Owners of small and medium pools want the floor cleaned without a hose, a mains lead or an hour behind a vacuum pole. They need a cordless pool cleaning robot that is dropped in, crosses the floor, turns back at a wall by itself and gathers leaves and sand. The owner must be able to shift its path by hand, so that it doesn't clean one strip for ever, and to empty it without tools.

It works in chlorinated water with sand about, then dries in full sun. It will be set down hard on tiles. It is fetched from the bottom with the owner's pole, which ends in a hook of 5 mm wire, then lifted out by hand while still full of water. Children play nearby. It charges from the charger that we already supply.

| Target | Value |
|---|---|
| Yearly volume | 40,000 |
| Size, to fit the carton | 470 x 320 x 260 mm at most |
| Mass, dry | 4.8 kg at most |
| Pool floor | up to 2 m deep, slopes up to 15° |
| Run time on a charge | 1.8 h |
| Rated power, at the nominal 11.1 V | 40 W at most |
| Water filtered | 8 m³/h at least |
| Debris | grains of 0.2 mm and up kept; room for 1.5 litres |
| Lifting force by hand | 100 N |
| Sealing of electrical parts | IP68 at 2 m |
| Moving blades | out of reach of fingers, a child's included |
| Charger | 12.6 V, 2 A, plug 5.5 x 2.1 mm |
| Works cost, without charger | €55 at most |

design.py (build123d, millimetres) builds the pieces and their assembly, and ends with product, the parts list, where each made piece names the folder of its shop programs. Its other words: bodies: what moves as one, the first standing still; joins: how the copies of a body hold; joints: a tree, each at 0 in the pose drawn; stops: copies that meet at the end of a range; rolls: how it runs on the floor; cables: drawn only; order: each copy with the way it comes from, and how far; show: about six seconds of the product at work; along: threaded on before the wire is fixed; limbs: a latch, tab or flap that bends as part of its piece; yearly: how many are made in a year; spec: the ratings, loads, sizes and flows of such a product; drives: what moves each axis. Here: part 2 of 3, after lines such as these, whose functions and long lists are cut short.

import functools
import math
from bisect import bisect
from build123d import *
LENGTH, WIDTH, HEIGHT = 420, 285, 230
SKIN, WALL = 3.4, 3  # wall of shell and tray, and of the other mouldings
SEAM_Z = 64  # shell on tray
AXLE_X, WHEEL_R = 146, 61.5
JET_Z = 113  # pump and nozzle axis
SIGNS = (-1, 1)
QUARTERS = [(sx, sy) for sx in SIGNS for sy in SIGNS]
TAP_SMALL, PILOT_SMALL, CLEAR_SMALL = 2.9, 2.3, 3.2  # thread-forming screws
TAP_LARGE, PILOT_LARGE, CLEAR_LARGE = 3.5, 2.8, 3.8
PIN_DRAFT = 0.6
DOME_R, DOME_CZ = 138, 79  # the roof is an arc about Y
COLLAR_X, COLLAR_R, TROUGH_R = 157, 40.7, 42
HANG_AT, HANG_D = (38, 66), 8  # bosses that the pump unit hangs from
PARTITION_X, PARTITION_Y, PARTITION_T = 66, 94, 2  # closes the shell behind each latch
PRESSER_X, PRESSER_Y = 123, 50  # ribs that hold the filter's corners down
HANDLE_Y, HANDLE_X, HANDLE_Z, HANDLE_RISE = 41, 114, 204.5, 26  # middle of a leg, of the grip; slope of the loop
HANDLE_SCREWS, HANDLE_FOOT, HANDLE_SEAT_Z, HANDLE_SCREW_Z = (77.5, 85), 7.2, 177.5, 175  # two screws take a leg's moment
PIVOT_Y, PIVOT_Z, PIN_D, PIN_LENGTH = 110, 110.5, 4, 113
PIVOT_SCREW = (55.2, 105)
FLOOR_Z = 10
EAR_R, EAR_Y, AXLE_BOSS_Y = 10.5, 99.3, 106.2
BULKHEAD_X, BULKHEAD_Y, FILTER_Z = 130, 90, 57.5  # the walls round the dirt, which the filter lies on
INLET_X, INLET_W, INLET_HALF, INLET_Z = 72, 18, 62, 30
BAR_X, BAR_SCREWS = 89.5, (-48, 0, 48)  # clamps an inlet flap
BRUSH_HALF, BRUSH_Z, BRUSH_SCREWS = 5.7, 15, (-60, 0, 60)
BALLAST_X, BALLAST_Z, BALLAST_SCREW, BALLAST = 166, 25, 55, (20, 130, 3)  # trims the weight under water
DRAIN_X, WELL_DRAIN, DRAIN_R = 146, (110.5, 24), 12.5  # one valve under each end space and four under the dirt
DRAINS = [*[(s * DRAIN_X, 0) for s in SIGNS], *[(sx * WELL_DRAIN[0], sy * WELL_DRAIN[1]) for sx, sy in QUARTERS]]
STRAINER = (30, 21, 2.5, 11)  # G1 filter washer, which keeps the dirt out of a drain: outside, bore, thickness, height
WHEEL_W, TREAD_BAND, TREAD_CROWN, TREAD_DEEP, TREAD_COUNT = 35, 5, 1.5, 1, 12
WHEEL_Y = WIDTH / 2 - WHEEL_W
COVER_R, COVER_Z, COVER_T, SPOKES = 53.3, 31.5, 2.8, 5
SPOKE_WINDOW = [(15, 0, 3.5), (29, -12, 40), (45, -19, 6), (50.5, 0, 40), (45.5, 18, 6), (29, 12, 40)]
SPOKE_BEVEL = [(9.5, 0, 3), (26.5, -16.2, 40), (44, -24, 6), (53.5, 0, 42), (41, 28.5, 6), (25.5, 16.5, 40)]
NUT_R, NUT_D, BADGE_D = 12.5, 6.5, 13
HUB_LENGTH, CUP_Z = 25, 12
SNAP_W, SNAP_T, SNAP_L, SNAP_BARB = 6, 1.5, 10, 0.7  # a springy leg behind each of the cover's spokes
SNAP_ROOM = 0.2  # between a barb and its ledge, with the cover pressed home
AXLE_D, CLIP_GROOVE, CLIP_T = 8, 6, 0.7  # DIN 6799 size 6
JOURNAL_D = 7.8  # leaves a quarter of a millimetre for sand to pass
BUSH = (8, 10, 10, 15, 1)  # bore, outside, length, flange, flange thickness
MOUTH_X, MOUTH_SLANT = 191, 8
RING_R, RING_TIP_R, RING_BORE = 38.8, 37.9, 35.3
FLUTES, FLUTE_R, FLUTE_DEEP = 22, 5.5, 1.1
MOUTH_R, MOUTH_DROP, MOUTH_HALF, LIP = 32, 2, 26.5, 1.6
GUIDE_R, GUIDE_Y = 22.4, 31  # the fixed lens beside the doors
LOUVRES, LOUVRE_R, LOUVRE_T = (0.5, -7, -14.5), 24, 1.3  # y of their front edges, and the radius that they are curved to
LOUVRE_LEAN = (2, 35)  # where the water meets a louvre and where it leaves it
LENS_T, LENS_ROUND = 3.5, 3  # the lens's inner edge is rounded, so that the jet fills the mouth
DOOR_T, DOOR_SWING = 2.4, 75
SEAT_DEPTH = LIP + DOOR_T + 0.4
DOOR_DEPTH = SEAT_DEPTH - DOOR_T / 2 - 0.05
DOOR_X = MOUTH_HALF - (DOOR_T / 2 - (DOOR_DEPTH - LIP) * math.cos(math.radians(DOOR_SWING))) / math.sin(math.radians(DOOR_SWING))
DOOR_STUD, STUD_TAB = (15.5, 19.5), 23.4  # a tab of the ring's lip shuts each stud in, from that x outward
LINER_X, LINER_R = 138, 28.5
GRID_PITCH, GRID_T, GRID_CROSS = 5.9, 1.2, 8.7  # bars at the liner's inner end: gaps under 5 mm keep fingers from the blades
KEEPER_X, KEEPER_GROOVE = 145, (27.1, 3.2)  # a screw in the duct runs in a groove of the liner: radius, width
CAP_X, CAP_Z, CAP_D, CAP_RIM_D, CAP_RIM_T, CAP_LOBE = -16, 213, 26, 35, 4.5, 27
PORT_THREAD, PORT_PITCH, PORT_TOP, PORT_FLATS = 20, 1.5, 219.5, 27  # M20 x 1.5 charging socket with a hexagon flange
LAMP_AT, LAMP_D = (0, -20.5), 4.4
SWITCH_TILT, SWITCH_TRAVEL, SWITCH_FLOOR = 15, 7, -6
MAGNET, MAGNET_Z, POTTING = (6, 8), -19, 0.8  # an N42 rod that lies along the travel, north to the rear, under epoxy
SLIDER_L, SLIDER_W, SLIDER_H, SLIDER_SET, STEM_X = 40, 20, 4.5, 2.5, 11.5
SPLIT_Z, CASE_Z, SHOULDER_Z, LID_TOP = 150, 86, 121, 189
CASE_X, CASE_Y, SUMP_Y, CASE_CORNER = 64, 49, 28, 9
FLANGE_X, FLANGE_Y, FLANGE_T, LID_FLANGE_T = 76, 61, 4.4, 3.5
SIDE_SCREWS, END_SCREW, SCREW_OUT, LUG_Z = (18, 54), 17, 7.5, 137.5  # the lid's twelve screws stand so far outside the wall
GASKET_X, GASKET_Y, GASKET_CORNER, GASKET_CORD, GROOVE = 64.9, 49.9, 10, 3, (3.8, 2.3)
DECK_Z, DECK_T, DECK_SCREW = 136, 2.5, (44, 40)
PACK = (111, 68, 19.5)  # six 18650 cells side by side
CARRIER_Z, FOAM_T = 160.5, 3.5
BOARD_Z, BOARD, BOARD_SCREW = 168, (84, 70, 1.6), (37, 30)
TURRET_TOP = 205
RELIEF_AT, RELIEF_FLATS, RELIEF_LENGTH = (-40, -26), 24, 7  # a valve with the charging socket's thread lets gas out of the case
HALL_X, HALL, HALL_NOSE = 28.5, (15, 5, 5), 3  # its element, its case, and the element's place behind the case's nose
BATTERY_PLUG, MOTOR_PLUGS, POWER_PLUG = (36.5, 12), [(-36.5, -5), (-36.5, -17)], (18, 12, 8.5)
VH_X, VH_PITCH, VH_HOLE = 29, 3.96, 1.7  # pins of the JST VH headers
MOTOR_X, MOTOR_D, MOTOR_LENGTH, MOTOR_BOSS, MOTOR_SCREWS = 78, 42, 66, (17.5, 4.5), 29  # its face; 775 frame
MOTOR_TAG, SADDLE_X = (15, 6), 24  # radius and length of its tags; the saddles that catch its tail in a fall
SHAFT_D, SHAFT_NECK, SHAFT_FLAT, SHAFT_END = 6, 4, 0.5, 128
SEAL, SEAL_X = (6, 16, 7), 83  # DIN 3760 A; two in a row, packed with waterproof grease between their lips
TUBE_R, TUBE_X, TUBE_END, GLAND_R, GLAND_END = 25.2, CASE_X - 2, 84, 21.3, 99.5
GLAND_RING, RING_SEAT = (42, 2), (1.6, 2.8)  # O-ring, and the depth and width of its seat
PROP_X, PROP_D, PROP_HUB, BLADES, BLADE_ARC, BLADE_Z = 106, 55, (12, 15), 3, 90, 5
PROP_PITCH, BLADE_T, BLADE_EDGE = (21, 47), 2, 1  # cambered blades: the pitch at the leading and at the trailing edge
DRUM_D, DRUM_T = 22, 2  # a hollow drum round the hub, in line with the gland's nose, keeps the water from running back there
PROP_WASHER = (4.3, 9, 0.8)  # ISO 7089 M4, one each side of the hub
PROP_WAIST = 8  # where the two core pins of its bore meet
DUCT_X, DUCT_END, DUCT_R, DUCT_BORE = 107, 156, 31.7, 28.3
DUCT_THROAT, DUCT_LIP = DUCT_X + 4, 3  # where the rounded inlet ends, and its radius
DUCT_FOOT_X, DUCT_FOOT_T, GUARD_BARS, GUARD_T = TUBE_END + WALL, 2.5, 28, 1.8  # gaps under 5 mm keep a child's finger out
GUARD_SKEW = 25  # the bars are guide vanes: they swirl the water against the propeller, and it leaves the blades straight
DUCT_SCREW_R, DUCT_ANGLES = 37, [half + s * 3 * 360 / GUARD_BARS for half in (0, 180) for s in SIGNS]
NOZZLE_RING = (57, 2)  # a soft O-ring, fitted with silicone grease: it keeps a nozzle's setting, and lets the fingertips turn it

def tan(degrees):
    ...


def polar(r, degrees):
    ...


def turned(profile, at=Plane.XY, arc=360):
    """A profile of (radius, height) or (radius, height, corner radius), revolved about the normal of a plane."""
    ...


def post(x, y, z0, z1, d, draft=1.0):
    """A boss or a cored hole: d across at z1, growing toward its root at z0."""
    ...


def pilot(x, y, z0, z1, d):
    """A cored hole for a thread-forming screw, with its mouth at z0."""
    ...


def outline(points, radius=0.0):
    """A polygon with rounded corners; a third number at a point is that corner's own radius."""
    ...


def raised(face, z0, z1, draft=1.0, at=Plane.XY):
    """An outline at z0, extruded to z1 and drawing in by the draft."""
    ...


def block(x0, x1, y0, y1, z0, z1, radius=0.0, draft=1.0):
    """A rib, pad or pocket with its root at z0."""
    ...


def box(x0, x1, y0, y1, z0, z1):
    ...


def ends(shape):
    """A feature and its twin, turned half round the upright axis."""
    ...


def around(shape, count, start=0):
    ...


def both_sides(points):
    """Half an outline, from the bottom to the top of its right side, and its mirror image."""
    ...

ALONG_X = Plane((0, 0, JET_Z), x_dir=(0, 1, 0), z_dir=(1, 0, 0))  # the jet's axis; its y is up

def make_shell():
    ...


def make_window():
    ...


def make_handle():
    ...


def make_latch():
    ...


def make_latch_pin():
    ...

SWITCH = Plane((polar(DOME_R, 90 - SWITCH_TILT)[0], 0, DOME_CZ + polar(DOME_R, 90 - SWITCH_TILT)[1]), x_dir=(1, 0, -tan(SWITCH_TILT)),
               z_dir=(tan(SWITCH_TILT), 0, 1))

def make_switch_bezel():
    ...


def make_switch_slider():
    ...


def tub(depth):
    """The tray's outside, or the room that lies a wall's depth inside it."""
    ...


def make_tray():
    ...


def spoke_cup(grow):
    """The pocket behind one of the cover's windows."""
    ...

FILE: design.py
def snap_slots():
    """Where the cover's legs pass through the wheel."""
    slot = block(COVER_R - SNAP_T - SNAP_BARB - 0.7, COVER_R + 0.1, -SNAP_W / 2 - 0.35, SNAP_W / 2 + 0.35, COVER_Z - SNAP_L - 1, COVER_Z, 0, PIN_DRAFT)
    return around(slot, SPOKES, 180 / SPOKES)


@functools.cache
def make_wheel():
    edge, middle, inner = WHEEL_R - TREAD_CROWN, WHEEL_W / 2, WHEEL_R - TREAD_CROWN - 3.3
    bore, seat, back = BUSH[1] / 2 - 0.04, BUSH[2] - BUSH[4] + 0.3, COVER_Z - WALL
    profile = [(bore, 0), (8.3, 0), (8.7, HUB_LENGTH - WALL), (12.5, HUB_LENGTH - WALL), (12.7, back), (COVER_R + 1.7, back),
               (COVER_R + 2, WHEEL_W - 2.8), (inner + 0.3, WHEEL_W - 2.8), (inner + 0.9, 0), (edge, 0, 1.2),
               (WHEEL_R - 0.1, middle - TREAD_BAND / 2), (WHEEL_R, middle), (WHEEL_R - 0.1, middle + TREAD_BAND / 2), (edge, WHEEL_W, 2),
               (COVER_R + 0.6, WHEEL_W), (COVER_R + 0.15, WHEEL_W - 0.6), (COVER_R + 0.1, COVER_Z),
               (9.8, COVER_Z), (9.6, HUB_LENGTH), (bore, HUB_LENGTH), (bore, HUB_LENGTH - seat), (bore - 0.5, HUB_LENGTH - seat), (bore - 0.4, seat),
               (bore, seat)]
    tread = []
    for side, start in ((1, 0), (-1, 180 / TREAD_COUNT)):
        slope = (TREAD_CROWN - 0.1) / (middle - TREAD_BAND / 2)
        flank = Plane((WHEEL_R - 0.1, 0, middle + side * TREAD_BAND / 2), x_dir=(0, side, 0), z_dir=(1, 0, side * slope))
        with BuildPart() as skim:
            add(turned([(WHEEL_R - TREAD_DEEP - 0.1, middle + side * TREAD_BAND / 2), (WHEEL_R + 3, middle + side * TREAD_BAND / 2),
                        (WHEEL_R + 3, middle + side * (middle + 1)), (edge - TREAD_DEEP - slope, middle + side * (middle + 1))],
                       Plane.XY.rotated((0, 0, -20)), 40))
            add(raised(outline(both_sides([(4.5, 3), (9.5, 18)])), -4, 2, 0, flank), mode=Mode.INTERSECT)
        tread += around(skim.part, TREAD_COUNT, start)
        tread += around(raised(outline(both_sides([(0.8, 0.5), (1.3, 18)])), -TREAD_DEEP, 2, 0, flank), TREAD_COUNT, start + 180 / TREAD_COUNT)
    with BuildPart() as wheel:
        add(turned(profile))
        add(around(spoke_cup(2.6), SPOKES))
        add(around(block(8, 18, -1.2, 1.2, back + 0.5, CUP_Z - 2), SPOKES))
        add(around(block(46, COVER_R + 1.3, -1.3, 1.3, back + 0.5, CUP_Z - 2), SPOKES))
        add(around(block(COVER_R, inner + 1.8, -1.1, 1.1, WHEEL_W - 2.3, CUP_Z - 2, 0, PIN_DRAFT), SPOKES))
        ledge = block(COVER_R - 0.4, COVER_R + 1.5, -SNAP_W / 2 - 1.5, SNAP_W / 2 + 1.5, back + 0.5, COVER_Z - SNAP_L + SNAP_ROOM, 0, PIN_DRAFT)
        add(around(ledge, SPOKES, 180 / SPOKES))  # a leg's barb springs out under it
        add([*around(spoke_cup(0.3), SPOKES), *tread, *snap_slots()], mode=Mode.SUBTRACT)
    return wheel.part


def snap_strip(r0, r1, depth):
    """A strip behind the cover's rim, as wide as a leg."""
    return block(r0, r1, -SNAP_W / 2, SNAP_W / 2, 0.5, -depth, 0, PIN_DRAFT)


@functools.cache
def make_wheel_cover():
    face = COVER_T - 0.5
    profile = [(0, 0), (COVER_R, 0), (COVER_R - 0.1, COVER_T + 0.4, 0.5), (COVER_R - 2.2, COVER_T + 0.4, 0.5), (COVER_R - 2.6, face), (18, COVER_T),
               (0, COVER_T)]
    out, tip = COVER_R - 0.15, -SNAP_L - 2.5
    with BuildPart() as leg:  # its barb lies outside the rim, so that the mould needs no slide
        side = [(out - SNAP_T - 0.1, 0.4), (out - SNAP_T + 0.15, tip), (out - 0.4, tip), (COVER_R + SNAP_BARB, -SNAP_L - 0.5),
                (COVER_R + SNAP_BARB, -SNAP_L), (out + 0.1, -SNAP_L), (out, 0.4)]
        add(raised(outline(side), -SNAP_W, SNAP_W, 0, Plane.XZ))
        add(snap_strip(COVER_R - 5, COVER_R + 5, 1 - tip), mode=Mode.INTERSECT)
    with BuildPart() as bevel:
        loft([outline(SPOKE_WINDOW).moved(Location((0, 0, 0.9))), outline(SPOKE_BEVEL).moved(Location((0, 0, COVER_T + 0.1)))], ruled=True)
        extrude(outline(SPOKE_WINDOW).moved(Location((0, 0, -1))), amount=1.9)
    with BuildPart() as cover:
        add(turned(profile))
        add(around(bevel.part, SPOKES), mode=Mode.SUBTRACT)
        add(turned([(0, 1), (BADGE_D / 2, 1), (BADGE_D / 2, COVER_T + 0.6, 0.5), (0, COVER_T + 0.7)]))
        nut = turned([(0, 1), (NUT_D / 2 + 0.9, 1), (NUT_D / 2 + 0.9, COVER_T + 0.3), (NUT_D / 2 + 0.1, COVER_T + 0.3),
                      (NUT_D / 2 - 0.3, COVER_T - 0.3), (NUT_D / 2 - 0.9, COVER_T + 0.7), (0, COVER_T + 0.7)], Plane((NUT_R, 0, 0)))
        add(around(nut, SPOKES, 180 / SPOKES))
        add(around(leg.part, SPOKES, 180 / SPOKES))
    return cover.part


# ======================================================================== nozzles
def mouth_plane(depth=0.0):
    """The slanted face of a nozzle, or a plane that depth behind it."""
    return Plane((0, 0, MOUTH_X), x_dir=(1, 0, 0), z_dir=(0, tan(MOUTH_SLANT), 1)).offset(-depth)


def mouth_plan(grow=0.0):
    with BuildSketch() as plan:
        with Locations((0, -MOUTH_DROP)):
            Circle(MOUTH_R + grow)
        Rectangle(2 * (MOUTH_HALF + grow), 100, mode=Mode.INTERSECT)
    return plan.face()


def layer(face, front, back):
    """An outline seen along the jet, between two depths behind the slanted face."""
    with BuildPart() as slab:
        add(raised(face, MOUTH_X - 24, MOUTH_X + 8, 0))
        split(bisect_by=mouth_plane(front), keep=Keep.BOTTOM)
        split(bisect_by=mouth_plane(back), keep=Keep.TOP)
    return slab.part


def ring_room(grow=0.0):
    with BuildPart() as room:
        add(post(0, 0, COLLAR_X - 2, MOUTH_X + 6, 2 * (RING_BORE - 0.05 + grow), 0.5))
        split(bisect_by=mouth_plane(LIP - grow), keep=Keep.BOTTOM)
    return room.part


@functools.cache
def make_nozzle_ring():
    start, tip = COLLAR_X + 0.5, MOUTH_X + 8
    flute = turned([(0, start + 5), (FLUTE_R, start + 5), (FLUTE_R + 0.1, tip + 1), (0, tip + 1)],
                   Plane((RING_R + FLUTE_R - FLUTE_DEEP, 0, start), z_dir=(-tan(1.2), 0, 1)).offset(-start))
    with BuildSketch() as mouth:
        add(mouth_plan())
        with GridLocations(2 * (STUD_TAB + 5), 2 * (DOOR_STUD[0] + 5.4), 2, 2):
            Rectangle(10, 10, mode=Mode.SUBTRACT)
    with BuildPart() as pointer:  # opposite the lens
        loft([outline(both_sides([(half, -r), (half + 0.8, 2 - RING_R)])).moved(Location((0, 0, z)))
              for half, r, z in ((1.4, RING_R + 1, start + 2), (0.2, RING_R + 0.3, start + 12))], ruled=True)
    with BuildPart() as ring:
        add(turned([(0, start), (COLLAR_R - 0.35, start), (COLLAR_R - 0.45, start + 2.5), (RING_R, start + 4), (RING_TIP_R, tip), (0, tip)]))
        split(bisect_by=mouth_plane(), keep=Keep.BOTTOM)
        add(around(flute, FLUTES, 90 + 180 / FLUTES), mode=Mode.SUBTRACT)
        add(pointer.part)
        add([ring_room(), layer(mouth.face(), -1, LIP + 1)], mode=Mode.SUBTRACT)
    return ring.part


def keeper_groove():
    r, half = KEEPER_GROOVE[0], KEEPER_GROOVE[1] / 2
    return turned([(r, KEEPER_X - half), (r + 2, KEEPER_X - half - 0.2), (r + 2, KEEPER_X + half + 0.2), (r, KEEPER_X + half)])


LOUVRE_DEPTH = polar(LOUVRE_R, LOUVRE_LEAN[1])[1] - polar(LOUVRE_R, LOUVRE_LEAN[0])[1]


def louvre_line(y, out=0.0):
    """Front, middle and rear (y, z) of a louvre's arc, or of one that lies so much further from the lens."""
    front, (rear_lean, front_lean) = mouth_plane(SEAT_DEPTH + 0.6).origin, LOUVRE_LEAN
    up, back = polar(LOUVRE_R, front_lean)
    centre = (y + up, front.Z - (y - front.Y) * tan(MOUTH_SLANT) - back)
    spokes = [polar(LOUVRE_R + out, lean) for lean in (front_lean, (front_lean + rear_lean) / 2, rear_lean)]
    return [(centre[0] - u, centre[1] + v) for u, v in spokes]


def louvre(y):
    with BuildPart() as vane:
        with BuildSketch(Plane.YZ):
            with BuildLine():
                hollow, crown = (ThreePointArc(*louvre_line(y, s * LOUVRE_T / 2)) for s in SIGNS)
                Line(hollow @ 0, crown @ 0)
                Line(hollow @ 1, crown @ 1)
            make_face()
        extrude(amount=LINER_R, both=True)
    return vane.part


def before_louvres():
    """All that lies in front of the louvres and of the slopes from each one's rear edge to the next one's front edge."""
    zigzag = [louvre_line(y, (k - 1) * LOUVRE_T / 2)[k] for y in LOUVRES for k in range(3)]
    return raised(outline([(zigzag[0][0], MOUTH_X + 5), *zigzag, (zigzag[-1][0] - 1, MOUTH_X + 5)]), -LINER_R, LINER_R, 0, Plane.YZ)


@functools.cache
def make_nozzle_liner():
    shoulder = COLLAR_X - 0.9
    with BuildSketch() as plate:
        Circle(RING_BORE + 0.5)
    with BuildSketch() as rim:
        add(plate.sketch)
        add(mouth_plan(0.2), mode=Mode.SUBTRACT)
        with GridLocations(2 * (DOOR_X + 0.5), 2 * (DOOR_STUD[0] + 3.4), 2, 2):
            Rectangle(7, 6)
        add(plate.sketch, mode=Mode.INTERSECT)
        with GridLocations(2 * DOOR_X, 1, 2, 1):
            Rectangle(DOOR_T + 0.4, 2 * DOOR_STUD[1] + 1, mode=Mode.SUBTRACT)  # bearings of the doors
        with BuildSketch(mode=Mode.ADD):
            with Locations((0, GUIDE_Y)):
                Circle(GUIDE_R)
                Circle(GUIDE_R - 1.4, mode=Mode.SUBTRACT)
            add(plate.sketch, mode=Mode.INTERSECT)
    with BuildSketch() as throat:
        Circle(LINER_R - 2.95)
        Rectangle(2 * DOOR_X - 4.4, 60, mode=Mode.INTERSECT)
    with BuildSketch() as lens_plan:
        with Locations((0, GUIDE_Y)):
            Circle(GUIDE_R + 1.8)
    with BuildPart() as lens:
        add(layer(lens_plan.face(), 0, SEAT_DEPTH + LENS_T))
        fillet(lens.faces().filter_by(GeomType.PLANE).sort_by(Axis.Z)[0].edges(), LENS_ROUND)
    with BuildSketch() as cheeks:  # carry the louvres' ends
        Circle(LINER_R - 1)
    with BuildPart() as passage:
        add(raised(throat.face(), MOUTH_X - 24, MOUTH_X + 2, -PIN_DRAFT))
        add(before_louvres(), mode=Mode.INTERSECT)  # there the draft opens toward the mouth
        add(raised(throat.face(), MOUTH_X - 24, MOUTH_X + 2, PIN_DRAFT))
        split(bisect_by=mouth_plane(SEAT_DEPTH - 0.5), keep=Keep.BOTTOM)
        add([lens.part, *[louvre(y) for y in LOUVRES]], mode=Mode.SUBTRACT)
    with BuildPart() as liner:
        add(turned([(LINER_R - 2.4, LINER_X), (LINER_R - 0.7, LINER_X), (LINER_R - 0.2, LINER_X + 1.5), (LINER_R + 0.03, shoulder),
                    (LINER_R + 1.2, shoulder), (LINER_R + 1.6, MOUTH_X), (LINER_R - 2.9, MOUTH_X)]))
        add(block(-LINER_R - 0.6, LINER_R + 0.6, -40, 40, MOUTH_X, LINER_X, 0, 0.5), mode=Mode.INTERSECT)  # flats thin the wall at the cheeks
        split(bisect_by=mouth_plane(SEAT_DEPTH + 1), keep=Keep.BOTTOM)
        add([layer(plate.face(), SEAT_DEPTH, SEAT_DEPTH + 2), layer(rim.face(), LIP, SEAT_DEPTH),
             layer(cheeks.face(), SEAT_DEPTH + 1, SEAT_DEPTH + LOUVRE_DEPTH + 1.5)])
        add(post(0, 0, LINER_X - 1, MOUTH_X + 5, 2 * (RING_BORE - 0.25), PIN_DRAFT), mode=Mode.INTERSECT)
        add([passage.part, keeper_groove()], mode=Mode.SUBTRACT)
    return liner.part


def make_nozzle_grid():
    """Welded to the liner's inner end, with the tips of its bars in the liner's bore."""
    bore, start, tip, half = LINER_R - 2.5, LINER_X - 3.5, LINER_X + 3, GRID_T / 2
    across = [GRID_PITCH * (k - 3.5) for k in range(8)]
    with BuildPart() as grid:
        add([*[block(x - half, x + half, -LINER_R, LINER_R, start, tip, 0, PIN_DRAFT) for x in across],
             *[block(-LINER_R, LINER_R, s * GRID_CROSS - half, s * GRID_CROSS + half, start, tip, 0, PIN_DRAFT) for s in SIGNS]])
        add(turned([(0, start), (bore + 0.5, start), (bore + 0.5, LINER_X), (bore - 0.15, LINER_X), (bore - 0.2, tip), (0, tip)]),
            mode=Mode.INTERSECT)
        add(turned([(bore, start), (LINER_R - 0.9, start), (LINER_R - 0.95, LINER_X), (bore + 0.04, LINER_X)]))
    return grid.part


def make_nozzle_door():
    """Built about its hinge, which runs along y; the leaf reaches toward -x."""
    shift = -DOOR_DEPTH * tan(MOUTH_SLANT)
    with BuildPart() as door:
        with BuildSketch(Plane.XY.offset(-DOOR_T / 2)):
            with Locations((-DOOR_X - 1, -MOUTH_DROP)):
                Circle(MOUTH_R - 0.9)
            with Locations((0, 0)):
                Rectangle(DOOR_X - 0.4, 80, align=(Align.MAX, Align.CENTER), mode=Mode.INTERSECT)
            with Locations((-DOOR_X, GUIDE_Y - shift)):
                Circle(GUIDE_R + 0.8, mode=Mode.SUBTRACT)
            with Locations((0, DOOR_STUD[0] + 5 - shift), (0, -DOOR_STUD[0] - 5 - shift)):
                Rectangle(8.6, 10, mode=Mode.SUBTRACT)
        extrude(amount=DOOR_T)
        with Locations((0, -shift, 0)):
            Cylinder(DOOR_T / 2 - 0.01, 2 * DOOR_STUD[1], rotation=(90, 0, 0))
    return door.part


# ======================================================================== sealed unit
def case_body(depth):
    """The case's outside, or its room: narrow round the motor, wide above."""
    lean = tan(1.5)
    profile = [(SUMP_Y - depth - 35 * lean, CASE_Z + depth, 10 - depth), (SUMP_Y - depth, SHOULDER_Z + depth, 2 + depth), (60, SHOULDER_Z + depth),
               (60, 160)]
    with BuildPart() as body:
        add(block(depth - CASE_X, CASE_X - depth, depth - CASE_Y, CASE_Y - depth, SPLIT_Z, CASE_Z - 1, CASE_CORNER - depth, 1.5))
        add(raised(outline(both_sides(profile)), -80, 80, 0, Plane.YZ), mode=Mode.INTERSECT)
    return body.part


def gasket_line(grow=0.0):
    x, y = GASKET_X + grow, GASKET_Y + grow
    return outline([(-x, -y), (x, -y), (x, y), (-x, y)], GASKET_CORNER + grow)


def duct_screws():
    """Where a duct and its gland are screwed on, seen along the jet."""
    return [polar(DUCT_SCREW_R, angle) for angle in DUCT_ANGLES]


def lid_screws():
    """The place of each screw of the lid; its x points away from the wall."""
    sides = [Pos(sx * x, sy * (CASE_Y + SCREW_OUT)) * Rot(0, 0, sy * 90) for x in SIDE_SCREWS for sx, sy in QUARTERS]
    return sides + [Pos(sx * (CASE_X + SCREW_OUT), sy * END_SCREW) * Rot(0, 0, 90 - sx * 90) for sx, sy in QUARTERS]

def motor_bore():
    """The way in for one motor, with the seat of its gland's O-ring."""
    seat, floor = GLAND_R + RING_SEAT[0], TUBE_END - RING_SEAT[1]
    return turned([(0, CASE_X - 7), (GLAND_R - 0.12, CASE_X - 7), (GLAND_R + 0.1, floor), (seat, floor), (seat, TUBE_END - 0.6),
                   (seat + 0.4, TUBE_END), (0, TUBE_END)], ALONG_X)


def saddle(root, tip, half):
    """A rib that stands 0.3 clear of a motor's tail."""
    with BuildPart() as rib:
        add(block(SADDLE_X - 1.3, SADDLE_X + 1.3, -half, half, root, tip))
        add(post(0, 0, 0, CASE_X, MOTOR_D + 0.6, 0).moved(Location(ALONG_X)), mode=Mode.SUBTRACT)
    return rib.part


@functools.cache
def make_case():
    under, root = SPLIT_Z - FLANGE_T, TUBE_X
    with BuildPart() as end:  # the tube round one motor, the duct's bosses, and the lugs for the lid's end screws
        add([post(0, 0, root, TUBE_END, 2 * TUBE_R, 0.5), *[post(x, y, root, TUBE_END, 6, 0.5) for x, y in duct_screws()]])
        add([block(TUBE_R - 1, DUCT_SCREW_R, -1.3, 1.3, root, TUBE_END - 0.5, 0, 0.5).rotate(Axis.Z, angle) for angle in DUCT_ANGLES])
        add([block(s * END_SCREW - 3.3, s * END_SCREW + 3.3, LUG_Z - JET_Z, under + 2 - JET_Z, root, CASE_X + SCREW_OUT + 3.2, 2) for s in SIGNS])
        add([pilot(x, y, TUBE_END + 1, TUBE_END - 15, PILOT_SMALL) for x, y in duct_screws()], mode=Mode.SUBTRACT)
    with BuildPart() as lug:  # its web takes a side screw's pull past the groove into the wall
        add([post(0, 0, under + 0.5, LUG_Z, 6), block(-SCREW_OUT - 2, 0, -1.3, 1.3, under + 0.5, LUG_Z)])
    with BuildPart() as rest:
        add(saddle(CASE_Z, JET_Z - 10, SUMP_Y))
        add(case_body(WALL / 2), mode=Mode.INTERSECT)
    with BuildPart() as case:
        add(case_body(0))
        add(block(-FLANGE_X, FLANGE_X, -FLANGE_Y, FLANGE_Y, SPLIT_Z, under, 8))
        add([block(sx * HANG_AT[0] - 7, sx * HANG_AT[0] + 7, sy * 50, sy * (HANG_AT[1] + 5.5), SPLIT_Z, under, 5) for sx, sy in QUARTERS])
        add(ends(raised(outline([(CASE_X + 0.5, under - 0.02), (FLANGE_X + 1, under - 0.02), (FLANGE_X + 1, under + 0.25)]), -70, 70, 0, Plane.XZ)),
            mode=Mode.SUBTRACT)  # draft for the slides
        add([*ends(Compound(end.solids()).moved(Location(ALONG_X))), *[lug.part.moved(at) for at in lid_screws() if abs(at.position.Y) > CASE_Y]])
        add(case_body(WALL), mode=Mode.SUBTRACT)
        add([*[post(sx * DECK_SCREW[0], sy * DECK_SCREW[1], SHOULDER_Z + 2, DECK_Z, 6.2) for sx, sy in QUARTERS], *ends(rest.part)])
        with BuildSketch(Plane.XY.offset(SPLIT_Z)):
            add(gasket_line(GROOVE[0] / 2))
            add(gasket_line(-GROOVE[0] / 2), mode=Mode.SUBTRACT)
        extrude(amount=-GROOVE[1], mode=Mode.SUBTRACT)
        holes = [pilot(0, 0, SPLIT_Z + 1, LUG_Z + 2, PILOT_SMALL).moved(at) for at in lid_screws()]
        holes += [post(sx * HANG_AT[0], sy * HANG_AT[1], SPLIT_Z + 1, under - 1, CLEAR_LARGE + 0.2) for sx, sy in QUARTERS]
        holes += [pilot(sx * DECK_SCREW[0], sy * DECK_SCREW[1], DECK_Z + 1, SHOULDER_Z + 2.6, PILOT_SMALL) for sx, sy in QUARTERS]
        add([*holes, *ends(motor_bore())], mode=Mode.SUBTRACT)
    return case.part


def lid_body(depth):
    """The lid's outside, or its room. The turret is a hexagon, which keeps the charging socket from turning."""
    top, foot = TURRET_TOP - depth, LID_TOP - 5
    flats = PORT_FLATS + 0.3 + 2 * (WALL - depth) + 2 * (top - foot) * tan(1.5)
    with BuildPart() as body:
        add(block(depth - CASE_X, CASE_X - depth, depth - CASE_Y, CASE_Y - depth, SPLIT_Z, LID_TOP - depth, CASE_CORNER - depth, 1.5))
        fillet(body.edges().group_by(Axis.Z)[-1], 6 - depth)
        add(raised(outline([polar(flats / math.sqrt(3), 30 + 60 * k) for k in range(6)], WALL + 1.5 - depth), foot, top, 1.5, Plane((CAP_X, 0, 0))))
    return body.part


@functools.cache
def make_case_lid():
    roof, flange, nose = LID_TOP - WALL, SPLIT_Z + LID_FLANGE_T, HALL_X - HALL_NOSE
    with BuildPart() as gussets:  # one each side of a screw's head
        add([block(-SCREW_OUT - 2.5, 3.5, s * 4.6 - 1.1, s * 4.6 + 1.1, flange - 0.5, flange + 14) for s in SIGNS])
        split(bisect_by=Plane((3.5, 0, flange + 1), z_dir=(1, 0, 1)), keep=Keep.BOTTOM)
    with BuildPart() as pocket:  # the Hall latch lies against its end
        add(block(nose - 2.2, nose + HALL[0] - 3, -HALL[1] / 2 - 2.2, HALL[1] / 2 + 2.2, roof + 0.5, roof - 4.5, 0, 0.5))
        add(block(nose - 0.1, nose + HALL[0], -HALL[1] / 2 - 0.1, HALL[1] / 2 + 0.1, roof - 5, roof + 1, 0, 0.5), mode=Mode.SUBTRACT)
    with BuildPart() as lid:
        add([lid_body(0), block(-FLANGE_X, FLANGE_X, -FLANGE_Y, FLANGE_Y, SPLIT_Z, flange, 8)])
        add([rib.moved(at) for at in lid_screws() for rib in gussets.solids()])
        add(lid_body(WALL), mode=Mode.SUBTRACT)
        add([pocket.part, post(*LAMP_AT, roof + 0.5, roof - 4, LAMP_D + 4)])
        add([post(0, 0, flange + 1, SPLIT_Z - 1, CLEAR_SMALL).moved(at) for at in lid_screws()], mode=Mode.SUBTRACT)
        add([post(CAP_X, 0, TURRET_TOP - 4, TURRET_TOP + 1, PORT_THREAD + 0.2), post(*LAMP_AT, roof - 5, LID_TOP + 1, LAMP_D + 0.05, 0.5),
             post(*RELIEF_AT, roof - 1, LID_TOP + 1, PORT_THREAD + 0.2)],
            mode=Mode.SUBTRACT)
    return lid.part


def make_gasket():
    with BuildPart() as gasket:
        path = gasket_line().outer_wire()
        with BuildSketch(Plane(path @ 0, z_dir=path % 0)):
            Circle(GASKET_CORD / 2)
        sweep(path=path)
    return gasket.part


def deck_plan(half_x):
    """A plate between the side walls, with an ear for each of the four screws."""
    x, y = DECK_SCREW
    with BuildSketch() as plan:
        RectangleRounded(2 * half_x, PACK[1] + 4.6, 4)
        with Locations(*[(sx * x, sy * (y - 5)) for sx, sy in QUARTERS]):
            SlotOverall(20, 10, rotation=90)
    return plan.face()


def make_motor_cradle():
    """Lies over both motors and carries the pack."""
    top = DECK_Z + DECK_T
    with BuildPart() as cradle:
        add([raised(deck_plan(PACK[0] / 2 + 2.6), DECK_Z, top), *ends(saddle(DECK_Z + 0.5, JET_Z + 12, 21))])
        for s in SIGNS:
            add(block(s * (PACK[0] / 2 + 0.2), s * (PACK[0] / 2 + 2.2), -26, 26, top - 0.5, top + 12))  # keeps the pack
            add([block(sx * 30, sx * 37, s * (PACK[1] / 2 + 0.1), s * (PACK[1] / 2 + 2), top - 0.5, top + 8) for sx in SIGNS])
        add([post(sx * DECK_SCREW[0], sy * DECK_SCREW[1], top + 1, DECK_Z - 1, CLEAR_SMALL) for sx, sy in QUARTERS], mode=Mode.SUBTRACT)
    return cradle.part


def make_board_carrier():
    top, foot = CARRIER_Z + DECK_T, DECK_Z + DECK_T
    with BuildPart() as carrier:
        add(raised(deck_plan(DECK_SCREW[0] + 7), top, CARRIER_Z))
        add([post(sx * DECK_SCREW[0], sy * DECK_SCREW[1], CARRIER_Z + 0.5, foot, 9.2, 0.7) for sx, sy in QUARTERS])
        add([post(sx * BOARD_SCREW[0], sy * BOARD_SCREW[1], top - 0.5, BOARD_Z, 6.2) for sx, sy in QUARTERS])
        add([post(sx * BOARD_SCREW[0], sy * BOARD_SCREW[1], CARRIER_Z + 0.5, CARRIER_Z - 1, 5) for sx, sy in QUARTERS])  # shield the cells
        for sx, sy in QUARTERS:
            add(post(sx * DECK_SCREW[0], sy * DECK_SCREW[1], top + 1, foot + DECK_T, 6.2, 0.7), mode=Mode.SUBTRACT)
            add(post(sx * DECK_SCREW[0], sy * DECK_SCREW[1], foot + 3, foot - 1, CLEAR_SMALL), mode=Mode.SUBTRACT)
            add(pilot(sx * BOARD_SCREW[0], sy * BOARD_SCREW[1], BOARD_Z + 1, CARRIER_Z + 0.5, PILOT_SMALL), mode=Mode.SUBTRACT)
    return carrier.part


FOAM = (96, 44)


def make_foam_pad():
    with BuildPart() as pad:
        with BuildSketch():
            RectangleRounded(*FOAM, 4)
        extrude(amount=FOAM_T)
    return pad.part


def make_board():
    with BuildPart() as board:
        with BuildSketch():
            Rectangle(*BOARD[:2])
            with GridLocations(2 * BOARD_SCREW[0], 2 * BOARD_SCREW[1], 2, 2):
                Circle(CLEAR_SMALL / 2, mode=Mode.SUBTRACT)
            for x, y, poles in ((VH_X, BATTERY_PLUG[1], 3), *[(-VH_X, at[1], 2) for at in MOTOR_PLUGS]):
                with Locations((x, y)), GridLocations(1, VH_PITCH, 1, poles):
                    Circle(VH_HOLE / 2, mode=Mode.SUBTRACT)
        extrude(amount=BOARD[2])
    return board.part


def make_light_pipe():
    """Stands on the lid; carries the board's lamp up through the dome."""
    r, top, low = LAMP_D / 2, DOME_CZ + DOME_R + 2 - LID_TOP, BOARD_Z + BOARD[2] + 2.5 - LID_TOP
    return turned([(0, low), (r - 0.2, low), (r, low + 0.4), (r, 0), (r + 2, 0.05), (r + 2, 1.8), (r, 2), (r, top, r - 0.1), (0, top)])


def make_magnet_carrier():
    top, (d, length) = SWITCH_FLOOR - 2.4, MAGNET
    bed = outline(both_sides([(d / 2 + 0.12, MAGNET_Z - 2), (d / 2 + 0.04, MAGNET_Z + d + 0.04, d / 2 - 0.05)]))
    with BuildPart() as carrier:
        with BuildSketch(Plane.XY.offset(top)):
            SlotOverall(2 * STEM_X + 11, 12.5)
        extrude(amount=-2.2, taper=1)
        add(block(-length / 2 - 2, length / 2 + 2, -d / 2 - 2, d / 2 + 2, top - 2, MAGNET_Z - POTTING, 2.5))
        add([post(0, 0, top + 1, top - 0.8, 9.4), post(0, 0, top, MAGNET_Z + d + 1.5, 5.6)], mode=Mode.SUBTRACT)
        add(raised(bed, -length / 2 - 0.05, length / 2 + 0.05, 0, Plane.YZ), mode=Mode.SUBTRACT)
        add([post(s * STEM_X, 0, top + 1, top - 3, CLEAR_SMALL) for s in SIGNS], mode=Mode.SUBTRACT)
    return carrier.part


CAP_SEAL = (PORT_THREAD - PORT_PITCH + 0.1, 2)


def make_cap_seal():
    with BuildPart() as seal:
        Cylinder(CAP_SEAL[0] / 2, CAP_SEAL[1], align=(Align.CENTER, Align.CENTER, Align.MIN))
    return seal.part


# ======================================================================== drive (z runs along the jet, y is up)
@functools.cache
def make_gland():
    """Shuts one end of the case. The motor's pilot and the seals' seat are bored in one set-up, so that they run true to each other."""
    floor, pilot_r, seat, back = MOTOR_X + WALL, MOTOR_BOSS[0] / 2, SEAL[1] / 2, SEAL_X + 2 * SEAL[2]
    rim = DUCT_FOOT_X + DUCT_FOOT_T
    profile = [(pilot_r + 0.4, MOTOR_X), (GLAND_R - 0.6, MOTOR_X), (GLAND_R - 0.05, MOTOR_X + 1.2), (GLAND_R, TUBE_END), (TUBE_R, TUBE_END),
               (TUBE_R - 0.05, DUCT_FOOT_X), (GLAND_R, DUCT_FOOT_X), (GLAND_R - 0.05, rim - 0.5), (GLAND_R - 0.5, rim), (GLAND_R - 2.5, rim),
               (GLAND_R - 2.6, floor), (seat + 2.4, floor), (seat + 2.2, GLAND_END, 1.5), (SHAFT_D / 2 + 0.5, GLAND_END), (SHAFT_D / 2 + 0.55, back),
               (seat, back), (seat, SEAL_X + 0.8), (seat + 0.4, SEAL_X), (pilot_r, SEAL_X), (pilot_r, MOTOR_X + 0.4)]
    with BuildPart() as gland:
        add(turned(profile))
        add([block(GLAND_R + 0.3, DUCT_SCREW_R + 4.5, -4.5, 4.5, TUBE_END, DUCT_FOOT_X, 3).rotate(Axis.Z, angle) for angle in DUCT_ANGLES])
        add([post(x, y, DUCT_FOOT_X + 1, TUBE_END - 1, CLEAR_SMALL) for x, y in duct_screws()], mode=Mode.SUBTRACT)
        add([post(s * MOTOR_SCREWS / 2, 0, MOTOR_X - 1, floor, 4.2) for s in SIGNS], mode=Mode.SUBTRACT)
    return gland.part


def blade_sweep(outer, floor=None):
    """One blade, thinnest at its edges; or, with a floor, a flared block from that height up to the blade's middle."""
    sections, root, (first, last) = [], DRUM_D / 2 - DRUM_T / 2, PROP_PITCH
    for k in range(9):
        along = k / 8
        z = BLADE_Z + (first + (last - first) * along / 2) * along * BLADE_ARC / 360
        half = (BLADE_EDGE + (BLADE_T - BLADE_EDGE) * 4 * along * (1 - along)) / 2
        low, high, flare = (z - half, z + half, 0) if floor is None else (floor, z, (z - floor) * tan(4))
        aside = flare * (2 * along - 1)
        section = Wire.make_polygon([(root, aside, low), (outer + flare, aside, low), (outer, 0, high), (root, 0, high)])
        sections.append(section.rotate(Axis.Z, BLADE_ARC * (along - 0.5)))
    return Solid.make_loft(sections)


@functools.cache
def make_propeller():
    with BuildSketch() as plan:
        with BuildLine():
            tip = ThreePointArc(polar(PROP_D / 2, 1 - BLADE_ARC / 2), (PROP_D / 2, 0), polar(PROP_D / 2, BLADE_ARC / 2 - 1))
            Polyline(tip @ 1, (0, 0), tip @ 0)
        make_face()
        fillet(plan.vertices().group_by(Axis.X)[-1], 7)
    with BuildPart() as blade:
        add(blade_sweep(PROP_D / 2 + 1))
        extrude(plan.face(), amount=PROP_HUB[1] + 1, both=True, mode=Mode.INTERSECT)
    with BuildPart() as pad:  # under a blade the drum's draft runs the other way
        add(blade_sweep(DRUM_D / 2 + 1, floor=0))
        add(post(0, 0, PROP_HUB[1], -1, DRUM_D + 0.6), mode=Mode.INTERSECT)
    hub, drum, deep = PROP_HUB[0] / 2, DRUM_D / 2 - DRUM_T, PROP_HUB[1] - DRUM_T
    lean = deep * tan(1)
    with BuildPart() as propeller:
        add([post(0, 0, 0, PROP_HUB[1], DRUM_D), *around(pad.part, BLADES), *around(blade.part, BLADES)])
        add(turned([(hub - lean, 0), (drum + lean, 0), (drum, deep, 1), (hub, deep, 1)]), mode=Mode.SUBTRACT)
        with BuildSketch(Plane.XY.offset(PROP_WAIST)):
            Circle(SHAFT_NECK / 2 + 0.02)
            with Locations((0, SHAFT_NECK / 2 - SHAFT_FLAT + 0.07)):
                Rectangle(6, 2, align=(Align.CENTER, Align.MIN), mode=Mode.SUBTRACT)
        extrude(amount=PROP_HUB[1], both=True, taper=-PIN_DRAFT, mode=Mode.SUBTRACT)
    return propeller.part


KEEPER_LENGTH = 12.6  # ISO 7049 ST2.9 x 13 with a flat end is 12.2 to 13 long
KEEPER_BOSS = KEEPER_GROOVE[0] + 0.15 + KEEPER_LENGTH
UNDER_DUCT = Location(Plane((0, 0, KEEPER_X), z_dir=(0, -1, 0)))


def keeper_hole():
    return pilot(0, 0, KEEPER_BOSS + 1, DUCT_BORE - 1, PILOT_SMALL).moved(UNDER_DUCT)


GUARD_R = DUCT_BORE - 1.3  # the guard's foot ring is smaller than the bore, so that the mould's halves meet between the bars


def guard_room():
    """The cone inside the guard's bars."""
    foot = DUCT_FOOT_X + DUCT_FOOT_T
    return turned([(0, foot), (GUARD_R, foot), (DUCT_BORE, DUCT_THROAT), (0, DUCT_THROAT)])


def guard_bar(thickness, beyond):
    """A skewed bar that meets the duct's rim on the x axis, and runs on so far beyond it."""
    bar = block(-10, beyond, -thickness / 2, thickness / 2, DUCT_THROAT, DUCT_FOOT_X, 0, PIN_DRAFT)
    return Pos(DUCT_R, 0, 0) * Rot(0, 0, -GUARD_SKEW) * bar


@functools.cache
def make_duct():
    seat = NOZZLE_RING[0] / 2 + NOZZLE_RING[1] * 0.85
    tube = [(DUCT_BORE, DUCT_THROAT), (DUCT_BORE + 1, DUCT_X, DUCT_LIP), (DUCT_R + 0.6, DUCT_X), (DUCT_R, DUCT_END), (seat + 0.4, DUCT_END),
            (seat, DUCT_END - 0.8), (seat, DUCT_END - 3.2), (DUCT_BORE + 0.55, DUCT_END - 3.2)]
    foot = DUCT_FOOT_X + DUCT_FOOT_T
    with BuildPart() as web:  # from the foot ring to a screw's boss
        add(guard_bar(3.2, 4))
        add(ring(2 * DUCT_R, 2 * DUCT_SCREW_R, DUCT_X, DUCT_THROAT), mode=Mode.SUBTRACT)
    with BuildPart() as guard:
        add([*around(guard_bar(GUARD_T, 0), GUARD_BARS), ring(2 * GLAND_R + 0.2, 2 * GUARD_R, DUCT_FOOT_X, foot)])
        add([web.part.rotate(Axis.Z, angle) for angle in DUCT_ANGLES])
        add(guard_room(), mode=Mode.SUBTRACT)
    with BuildPart() as duct:
        add([turned(tube), guard.part, *[post(x, y, DUCT_X, DUCT_FOOT_X, 10.2) for x, y in duct_screws()]])
        add(post(0, 0, DUCT_R - 1.5, KEEPER_BOSS, 6.4).moved(UNDER_DUCT))
        add([post(x, y, DUCT_X + 1, foot, 6.2) for x, y in duct_screws()], mode=Mode.SUBTRACT)
        add([post(x, y, foot + 0.5, DUCT_FOOT_X - 1, CLEAR_SMALL) for x, y in duct_screws()], mode=Mode.SUBTRACT)
        add(keeper_hole(), mode=Mode.SUBTRACT)
    return duct.part


# ======================================================================== in the tray
MESH, FRAME_T, FILTER_CELLS = (2 * PRESSER_X + 4, 180, 0.3), 2.8, (4, 3)
FRAME_HALF, FRAME_SKIRT = BULKHEAD_X + 4, (5, 2)  # its skirt laps the outside of the well's wall: depth, thickness


def make_filter_mesh():
    with BuildPart() as mesh:
        with BuildSketch():
            RectangleRounded(*MESH[:2], 5)
        extrude(amount=MESH[2])
    return mesh.part


@functools.cache
def filter_moulding():
    """The frame before the mesh takes its place in it; the mesh lies on z = 0."""
    top, rim = FRAME_T, SEAM_Z - FILTER_Z - 0.05
    nx, ny = FILTER_CELLS
    px, py = (MESH[0] - 4) / nx, (MESH[1] - 4) / ny
    x, y, (deep, lap) = BULKHEAD_X + 1.5, BULKHEAD_Y + 1.5, FRAME_SKIRT
    with BuildPart() as skirt:
        add(block(-x - lap, x + lap, -y - lap, y + lap, 0, -deep, 6 + lap))
        add(block(-x - 0.1, x + 0.1, -y - 0.1, y + 0.1, -deep - 1, 0, 6), mode=Mode.SUBTRACT)
    with BuildPart() as frame:
        add(tub(SKIN + 0.7).moved(Location((0, 0, -FILTER_Z))))
        add(block(-FRAME_HALF, FRAME_HALF, -125, 125, top, 0), mode=Mode.INTERSECT)
        add(skirt.part)
        add([block(px * i - 1.1, px * i + 1.1, -PARTITION_Y - 1, PARTITION_Y + 1, top - 0.5, rim - 0.5 * (abs(i) < 2)) for i in (-2, -1, 0, 1, 2)])
        add([block(-2 * px, 2 * px, py * j - 1.1, py * j + 1.1, top - 0.5, rim - 0.5) for j in (-0.5, 0.5)])
        for s in SIGNS:  # the shell's partitions press on these, and its four ribs on the end ones
            add(block(-2 * px - 1.1, 2 * px + 1.1, s * (PARTITION_Y - 0.2), s * (PARTITION_Y + 2.2), top - 0.5, rim))
            add([block(sx * (PARTITION_X - 2.2), sx * (PARTITION_X + 0.2), s * (PARTITION_Y + 1), s * 108.5, top - 0.5, rim) for sx in SIGNS])
        for at, under in ((-2 * px, JET_Z - DUCT_R - 0.4), (0, CASE_Z), (2 * px, JET_Z - DUCT_R - 0.4)):  # grips; ducts and case keep them down
            add(block(at - 1.3, at + 1.3, -16, 16, top - 0.5, under - FILTER_Z - 0.1))
        cells = [(px * (i - (nx - 1) / 2), py * (j - (ny - 1) / 2)) for i in range(nx) for j in range(ny)]
        add([block(u - px / 2 + 3, u + px / 2 - 3, v - py / 2 + 3, v + py / 2 - 3, top + 0.5, -0.5, 4, 2) for u, v in cells], mode=Mode.SUBTRACT)
    return frame.part


def make_filter_frame():
    with BuildPart() as frame:
        add(filter_moulding())
        add(make_filter_mesh(), mode=Mode.SUBTRACT)
    return frame.part


FLAP_X, FLAP_HALF, FLAP_T, BAR = (INLET_X - INLET_W / 2 - 3.5, BAR_X + 6.5), INLET_HALF + 4, 1.5, (8, 2.5)
FLAP_HOLE, BAR_SPIGOT = 6, 1.3  # the bar's spigots take the screws' force and set the rubber's squeeze


def make_inlet_flap():
    with BuildPart() as flap:
        with BuildSketch():
            with Locations((sum(FLAP_X) / 2, 0)):
                RectangleRounded(FLAP_X[1] - FLAP_X[0], 2 * FLAP_HALF, 4)
            with Locations(*[(BAR_X, y) for y in BAR_SCREWS]):
                Circle(FLAP_HOLE / 2, mode=Mode.SUBTRACT)
        extrude(amount=FLAP_T)
    return flap.part


def make_flap_bar():
    with BuildPart() as bar:
        add(block(-BAR[0] / 2, BAR[0] / 2 + 1.5, -INLET_HALF, INLET_HALF, 0, BAR[1], 2))
        add(block(BAR[0] / 2 - 0.5, BAR[0] / 2 + 1.3, -INLET_HALF + 3, INLET_HALF - 3, BAR[1] - 0.5, BAR[1] + 3.5))
        add([post(0, y, 0.5, -BAR_SPIGOT, FLAP_HOLE - 0.2) for y in BAR_SCREWS])
        add([post(0, y, BAR[1] + 1, -BAR_SPIGOT - 1, CLEAR_SMALL) for y in BAR_SCREWS], mode=Mode.SUBTRACT)
    return bar.part


def make_drain_valve():
    """An umbrella under the floor: suction shuts it, the water's weight opens it."""
    return turned([(0, -1.6), (4, -1.6), (DRAIN_R, -0.8), (DRAIN_R, 0), (1.95, 0), (1.95, SKIN), (2.7, SKIN + 0.05), (2.7, SKIN + 0.6),
                   (1.2, SKIN + 3), (1, SKIN + 7), (0, SKIN + 7)])


BRUSH_BACK = 3


def make_brush():
    with BuildPart() as brush:
        add(block(-BRUSH_HALF + 0.5, BRUSH_HALF - 0.5, -86, 86, 0, -BRUSH_BACK, 2))
        add([post(s * 3.9, 4 * k + s, 0.5 - BRUSH_BACK, -BRUSH_Z, 1.3, 1.8) for k in range(-20, 21) for s in SIGNS])
        add([post(0, y, 1, -BRUSH_BACK - 1, CLEAR_SMALL) for y in BRUSH_SCREWS], mode=Mode.SUBTRACT)
    return brush.part


def make_ballast():
    with BuildPart() as bar:
        Box(*BALLAST, align=(Align.CENTER, Align.CENTER, Align.MIN))
        with GridLocations(1, 2 * BALLAST_SCREW, 1, 2):
            Hole(2)
    return bar.part


AXLE_HALF = WHEEL_Y + HUB_LENGTH + BUSH[4] + 0.3
AXLE_TAP = (4, 3.3, 9, 12)  # M4: thread, drill, and their depths


def make_axle():
    r, groove, journal = AXLE_D / 2, CLIP_GROOVE / 2, JOURNAL_D / 2
    thread, drill, tapped, drilled = AXLE_TAP
    half = [(r, EAR_Y - 0.05), (groove, EAR_Y - 0.05), (groove, EAR_Y + CLIP_T + 0.05), (r, EAR_Y + CLIP_T + 0.05), (r, AXLE_BOSS_Y - 1),
            (journal, AXLE_BOSS_Y - 0.5), (journal, AXLE_HALF - 0.5), (journal - 0.5, AXLE_HALF), (thread / 2, AXLE_HALF),
            (thread / 2, AXLE_HALF - tapped), (drill / 2, AXLE_HALF - tapped), (drill / 2, AXLE_HALF - drilled),
            (0, AXLE_HALF - drilled - drill / 2 * tan(31))]
    return turned([*[(x, -y) for x, y in reversed(half)], *half])


# ======================================================================== bought parts
def ring(bore, outside, z0, z1):
    return turned([(bore / 2, z0), (outside / 2, z0), (outside / 2, z1), (bore / 2, z1)])


def pan_screw(d, length, head, height, point):
    with BuildPart() as screw:
        add(turned([(0, -length), (d * (0.1 if point > 1 else 0.38), -length), (d / 2, point - length), (d / 2, 0), (head / 2, 0),
                    (head / 2, height * 0.55), (head * 0.33, height), (0, height)]))
        with Locations((0, 0, height)):
            Box(head * 0.5, head * 0.12, height, mode=Mode.SUBTRACT)
            Box(head * 0.12, head * 0.5, height, mode=Mode.SUBTRACT)
    return screw.part


def tapping_screw(d, length):
    return pan_screw(d, length, round(1.9 * d, 1), round(0.83 * d, 1), 0.8 * d)


def hex_nut(d, flats, height, collar=0.0):
    with BuildPart() as nut:
        with BuildSketch():
            RegularPolygon(flats / 2, 6, major_radius=False)
        extrude(amount=height)
        if collar:
            add(turned([(0, height), (flats / 2 - 0.2, height), (flats / 2 - 0.7, height + collar), (0, height + collar)]))
        Hole(d / 2)
    return nut.part


def o_ring(bore, cord):
    with BuildPart() as rubber:
        Torus((bore + cord) / 2, cord / 2)
    return rubber.part


def make_e_clip():
    with BuildPart() as clip:
        with BuildSketch():
            Circle(6)
            Circle(CLIP_GROOVE / 2, mode=Mode.SUBTRACT)
            Polygon((-2.6, 0), (2.6, 0), (2.6, 2), (4, 7), (-4, 7), (-2.6, 2), align=None, mode=Mode.SUBTRACT)
            with Locations(polar(3.1, 205), polar(3.1, 335)):
                Circle(1.4, mode=Mode.SUBTRACT)
        extrude(amount=CLIP_T)
    return clip.part


def make_bush():
    bore, outside, length, flange, t = BUSH
    return turned([(bore / 2 + 0.03, t), (flange / 2, t), (flange / 2, 0), (outside / 2, 0), (outside / 2, t - length + 0.8),
                   (outside / 2 - 0.3, t - length), (bore / 2 + 0.03, t - length)])


def make_lip_seal():
    r, h, w = SEAL[0] / 2, (SEAL[1] - SEAL[0]) / 2, SEAL[2]
    case = [(0.93, 0), (1, 0.1), (1, 0.9), (0.93, 1), (0.76, 1), (0.72, 0.95), (0.72, 0.28)]
    lip = [(0.3, 0.28), (0.25, 0.42), (0.3, 0.56), (0.4, 0.62), (0.4, 0.88), (0.3, 0.95), (0.23, 0.95), (0, 0.72), (0.205, 0.28), (0.22, 0)]
    return turned([*[(r + a * h, b * w) for a, b in case], *[(r + a * w, b * w) for a, b in lip]])


def make_motor_stator():
    """Its face lies on z = 0."""
    r, boss, tail, (tag_r, tag) = MOTOR_D / 2, MOTOR_BOSS[0] / 2 - 0.02, -MOTOR_LENGTH, MOTOR_TAG
    bore = SHAFT_D / 2 + 0.03
    with BuildPart() as motor:
        add(turned([(0, tail - MOTOR_BOSS[1]), (boss, tail - MOTOR_BOSS[1]), (boss, tail), (r, tail, 1), (r, 0, 1.5), (boss, 0), (boss, MOTOR_BOSS[1]),
                    (bore, MOTOR_BOSS[1]), (bore, -7), (15, -7), (15, tail + 7), (bore, tail + 7), (bore, tail - 3), (0, tail - 3)]))
        add([box(s * tag_r - 0.4, s * tag_r + 0.4, -2.4, 2.4, tail - tag, tail + 1) for s in SIGNS])
        add([post(s * MOTOR_SCREWS / 2, 0, 0, -6, 4, 0) for s in SIGNS], mode=Mode.SUBTRACT)
    return motor.part


SHAFT_SHOULDER, SHAFT_THREAD, SHAFT_LENGTH = PROP_X - PROP_WASHER[2] - MOTOR_X, PROP_X + PROP_HUB[1] - 2 - MOTOR_X, SHAFT_END - MOTOR_X


def make_motor_rotor():
    """Thread and flat lie on a neck that is thinner than the seals' lips, and a smooth cone leads the lips onto the journal."""
    r, neck, tail = SHAFT_D / 2 - 0.005, SHAFT_NECK / 2, -MOTOR_LENGTH
    with BuildPart() as rotor:
        add(turned([(0, tail - 2.8), (r, tail - 2.8), (r, tail + 7.2), (6, tail + 7.2), (6, tail + 17), (14.5, tail + 19), (14.5, -13), (6, -7.2),
                    (r, -7.2), (r, SHAFT_SHOULDER - 1.5), (r - 0.4, SHAFT_SHOULDER), (neck, SHAFT_SHOULDER), (neck, SHAFT_LENGTH - 0.5),
                    (neck - 0.5, SHAFT_LENGTH), (0, SHAFT_LENGTH)]))
        add(box(-4, 4, neck - SHAFT_FLAT + 0.05, 4, SHAFT_SHOULDER + 0.4, SHAFT_LENGTH + 1), mode=Mode.SUBTRACT)
    return rotor.part


def make_battery():
    """Six cells in a sleeve, with the protection board along one side."""
    length, width, height = PACK
    with BuildPart() as pack:
        with BuildSketch(Plane.XZ):
            with Locations((0, height / 2)):
                with GridLocations((length - height) / 5, 1, 6, 1):
                    Circle(height / 2)
                Rectangle(length - height, height - 5)
        extrude(amount=width / 2, both=True)
        add(box(-28, 28, width / 2 - 1, width / 2 + 3.5, 3.5, height - 2.5))
    return pack.part


def make_charge_socket():
    """Sealed 5.5 x 2.1 socket; its flange bears on z = 0 from below."""
    seat, r = TURRET_TOP - WALL, PORT_THREAD / 2
    thread, nose = PORT_TOP - seat, HEIGHT - 3.6 - CAP_SEAL[1] * 0.8 - seat
    with BuildPart() as socket:
        add(turned([(0, -11), (6, -11), (6, -3.5), (15, -3.5), (15, 0), (r + 2.7, 0), (r + 2.7, -1.55), (r, -1.55), (r, thread), (8.4, thread),
                    (8.4, nose), (2.9, nose), (2.9, nose - 10), (1, nose - 10), (1, nose - 1.5), (0, nose - 1.5)]))
        with BuildSketch():
            RegularPolygon(PORT_FLATS / 2, 6, major_radius=False, rotation=30)
        extrude(amount=nose, both=True, mode=Mode.INTERSECT)
        add([box(-1.5, 1.5, s * 3 - 0.25, s * 3 + 0.25, -15, -10) for s in SIGNS])
    return socket.part


def make_relief_valve():
    """Its hexagon bears on z = 0 from above; the water's pressure holds it shut."""
    with BuildPart() as valve:
        with BuildSketch():
            RegularPolygon(RELIEF_FLATS / 2, 6, major_radius=False)
        extrude(amount=6)
        add(post(0, 0, 1, -RELIEF_LENGTH, PORT_THREAD, 0))
    return valve.part


def plug(length, width, height):
    """A keyed plug in its socket, with its latch on top."""
    with BuildPart() as body:
        Box(length, width, height - 1.2, align=(Align.CENTER, Align.CENTER, Align.MIN))
        Box(length * 0.6, width * 0.4, height, align=(Align.CENTER, Align.CENTER, Align.MIN))
    return body.part


def make_hall_sensor():
    return box(-HALL_NOSE, HALL[0] - HALL_NOSE, -HALL[1] / 2, HALL[1] / 2, -HALL[2], 0)


def make_strainer():
    """A G1 filter washer: a rubber ring with a cone of wire mesh."""
    d, bore, t, high = STRAINER
    cone = [(4, high), (0, high), (0, high - 0.4), (3.8, high - 0.4), (bore / 2 - 0.3, t - 0.3)]
    return turned([(bore / 2, 0), (d / 2, 0), (d / 2, t), (bore / 2, t), *cone])


def make_desiccant():
    with BuildPart() as sachet:
        Box(40, 14, 7, align=(Align.CENTER, Align.CENTER, Align.MIN))
        fillet(sachet.edges(), 2.5)
    return sachet.part


# ======================================================================== places
ENDS = [Rot(0, 0, 0), Rot(0, 0, 180)]  # rear or far side first, then its twin
JET, UP = Location(ALONG_X), Rot(180, 0, 0)  # UP: a screw driven from below
WHEELS = [end * Pos(x, WHEEL_Y, WHEEL_R) * Rot(-90, 0, 0) for end in ENDS for x in (-AXLE_X, AXLE_X)]
SPUN = [place * Rot(0, 0, angle) for place, angle in zip(WHEELS, (68, -4) * 2)]
DOORS = [end * JET * Location(mouth_plane(DOOR_DEPTH)) * Rot(0, flip, 0) * Pos(DOOR_X, 0, 0) for end in ENDS for flip in (0, 180)]

SLIDER = Location(SWITCH) * Pos(SLIDER_SET, 0, 0)
PIVOT_SEATS = [end * Pos(s * PIVOT_SCREW[0], PIVOT_SCREW[1], PIVOT_Z - PIN_D / 2 - 0.1) * UP for end in ENDS for s in SIGNS]
PACK_Z, PARTS_Z, CASE_UNDER = DECK_Z + DECK_T, BOARD_Z + BOARD[2], SPLIT_Z - FLANGE_T

if __name__ == "__main__":
    window, latch, latch_pin, wheel, cover, axle = make_window(), make_latch(), make_latch_pin(), make_wheel(), make_wheel_cover(), make_axle()
    nozzle_ring, liner, door, duct, propeller = make_nozzle_ring(), make_nozzle_liner(), make_nozzle_door(), make_duct(), make_propeller()
    gland, stator, rotor, seal, bush, clip = make_gland(), make_motor_stator(), make_motor_rotor(), make_lip_seal(), make_bush(), make_e_clip()
    flap, bar, valve, strainer, ballast = make_inlet_flap(), make_flap_bar(), make_drain_valve(), make_strainer(), make_ballast()
    short, medium, large = tapping_screw(TAP_SMALL, 9.5), tapping_screw(TAP_SMALL, 13), tapping_screw(TAP_LARGE, 13)
    stub, long, keeper = tapping_screw(TAP_SMALL, 8), tapping_screw(TAP_LARGE, 16), pan_screw(TAP_SMALL, KEEPER_LENGTH, 5.6, 2.4, 0.4)
    m4, washer, small_washer = pan_screw(4, 8, 8, 3.1, 0.5), ring(4.3, 12, 0, 1), ring(*PROP_WASHER[:2], 0, PROP_WASHER[2])
    assembly = Compound(children=[
        make_tray(),  # Tray-1
        *[Pos(x, 0, WHEEL_R) * Rot(90, 0, 0) * axle for x in (-AXLE_X, AXLE_X)],  # Axle
        *[place * Pos(0, 0, EAR_Y - WHEEL_Y) * clip for place in WHEELS],  # Axle clip
        *[place * wheel for place in SPUN],  # Wheel
        *[place * Pos(0, 0, COVER_Z) * cover for place in SPUN],  # Wheel cover
        *[place * side * bush for place in WHEELS for side in (UP, Pos(0, 0, HUB_LENGTH))],  # Wheel bush
        *[place * Pos(0, 0, AXLE_HALF - WHEEL_Y) * washer for place in WHEELS],  # Wheel washer
        *[place * Pos(0, 0, AXLE_HALF - WHEEL_Y + 1) * m4 for place in WHEELS],  # Wheel screw
        *[end * Pos(0, 0, INLET_Z) * flap for end in ENDS],  # Inlet flap
        *[end * Pos(BAR_X, 0, INLET_Z + BAR_SPIGOT) * bar for end in ENDS],  # Flap bar
        *[end * Pos(BAR_X, y, INLET_Z + BAR_SPIGOT + BAR[1]) * medium for end in ENDS for y in BAR_SCREWS],  # Flap screw
        *[Pos(x, y, FLOOR_Z) * valve for x, y in DRAINS],  # Drain valve
        *[Pos(sx * WELL_DRAIN[0], sy * WELL_DRAIN[1], FLOOR_Z + SKIN) * strainer for sx, sy in QUARTERS],  # Strainer
        *[end * Pos(BALLAST_X, 0, BALLAST_Z) * ballast for end in ENDS],  # Ballast
        *[end * Pos(BALLAST_X, s * BALLAST_SCREW, BALLAST_Z + BALLAST[2]) * large for end in ENDS for s in SIGNS],  # Ballast screw
        Pos(0, 0, BRUSH_Z) * make_brush(),  # Brush-1
        *[Pos(0, y, BRUSH_Z - BRUSH_BACK) * UP * short for y in BRUSH_SCREWS],  # Brush screw
        Pos(0, 0, FILTER_Z) * make_filter_frame(),  # Filter frame-1
        Pos(0, 0, FILTER_Z) * make_filter_mesh(),  # Filter mesh-1
        make_shell(),  # Shell-1
        *[end * window for end in ENDS],  # Window
        make_handle(),  # Handle-1
        *[Pos(x, s * HANDLE_Y, HANDLE_SCREW_Z) * UP * long for x in HANDLE_SCREWS for s in SIGNS],  # Handle screw
        *[end * latch for end in ENDS],  # Latch
        *[end * Pos(0, PIVOT_Y, PIVOT_Z) * Rot(0, 90, 0) * latch_pin for end in ENDS],  # Latch pin
        *[place * washer for place in PIVOT_SEATS],  # Pivot washer
        *[place * Pos(0, 0, 1) * large for place in PIVOT_SEATS],  # Pivot screw
        make_switch_bezel(),  # Switch bezel-1
        SLIDER * make_switch_slider(),  # Switch slider-1
        SLIDER * make_magnet_carrier(),  # Magnet carrier-1
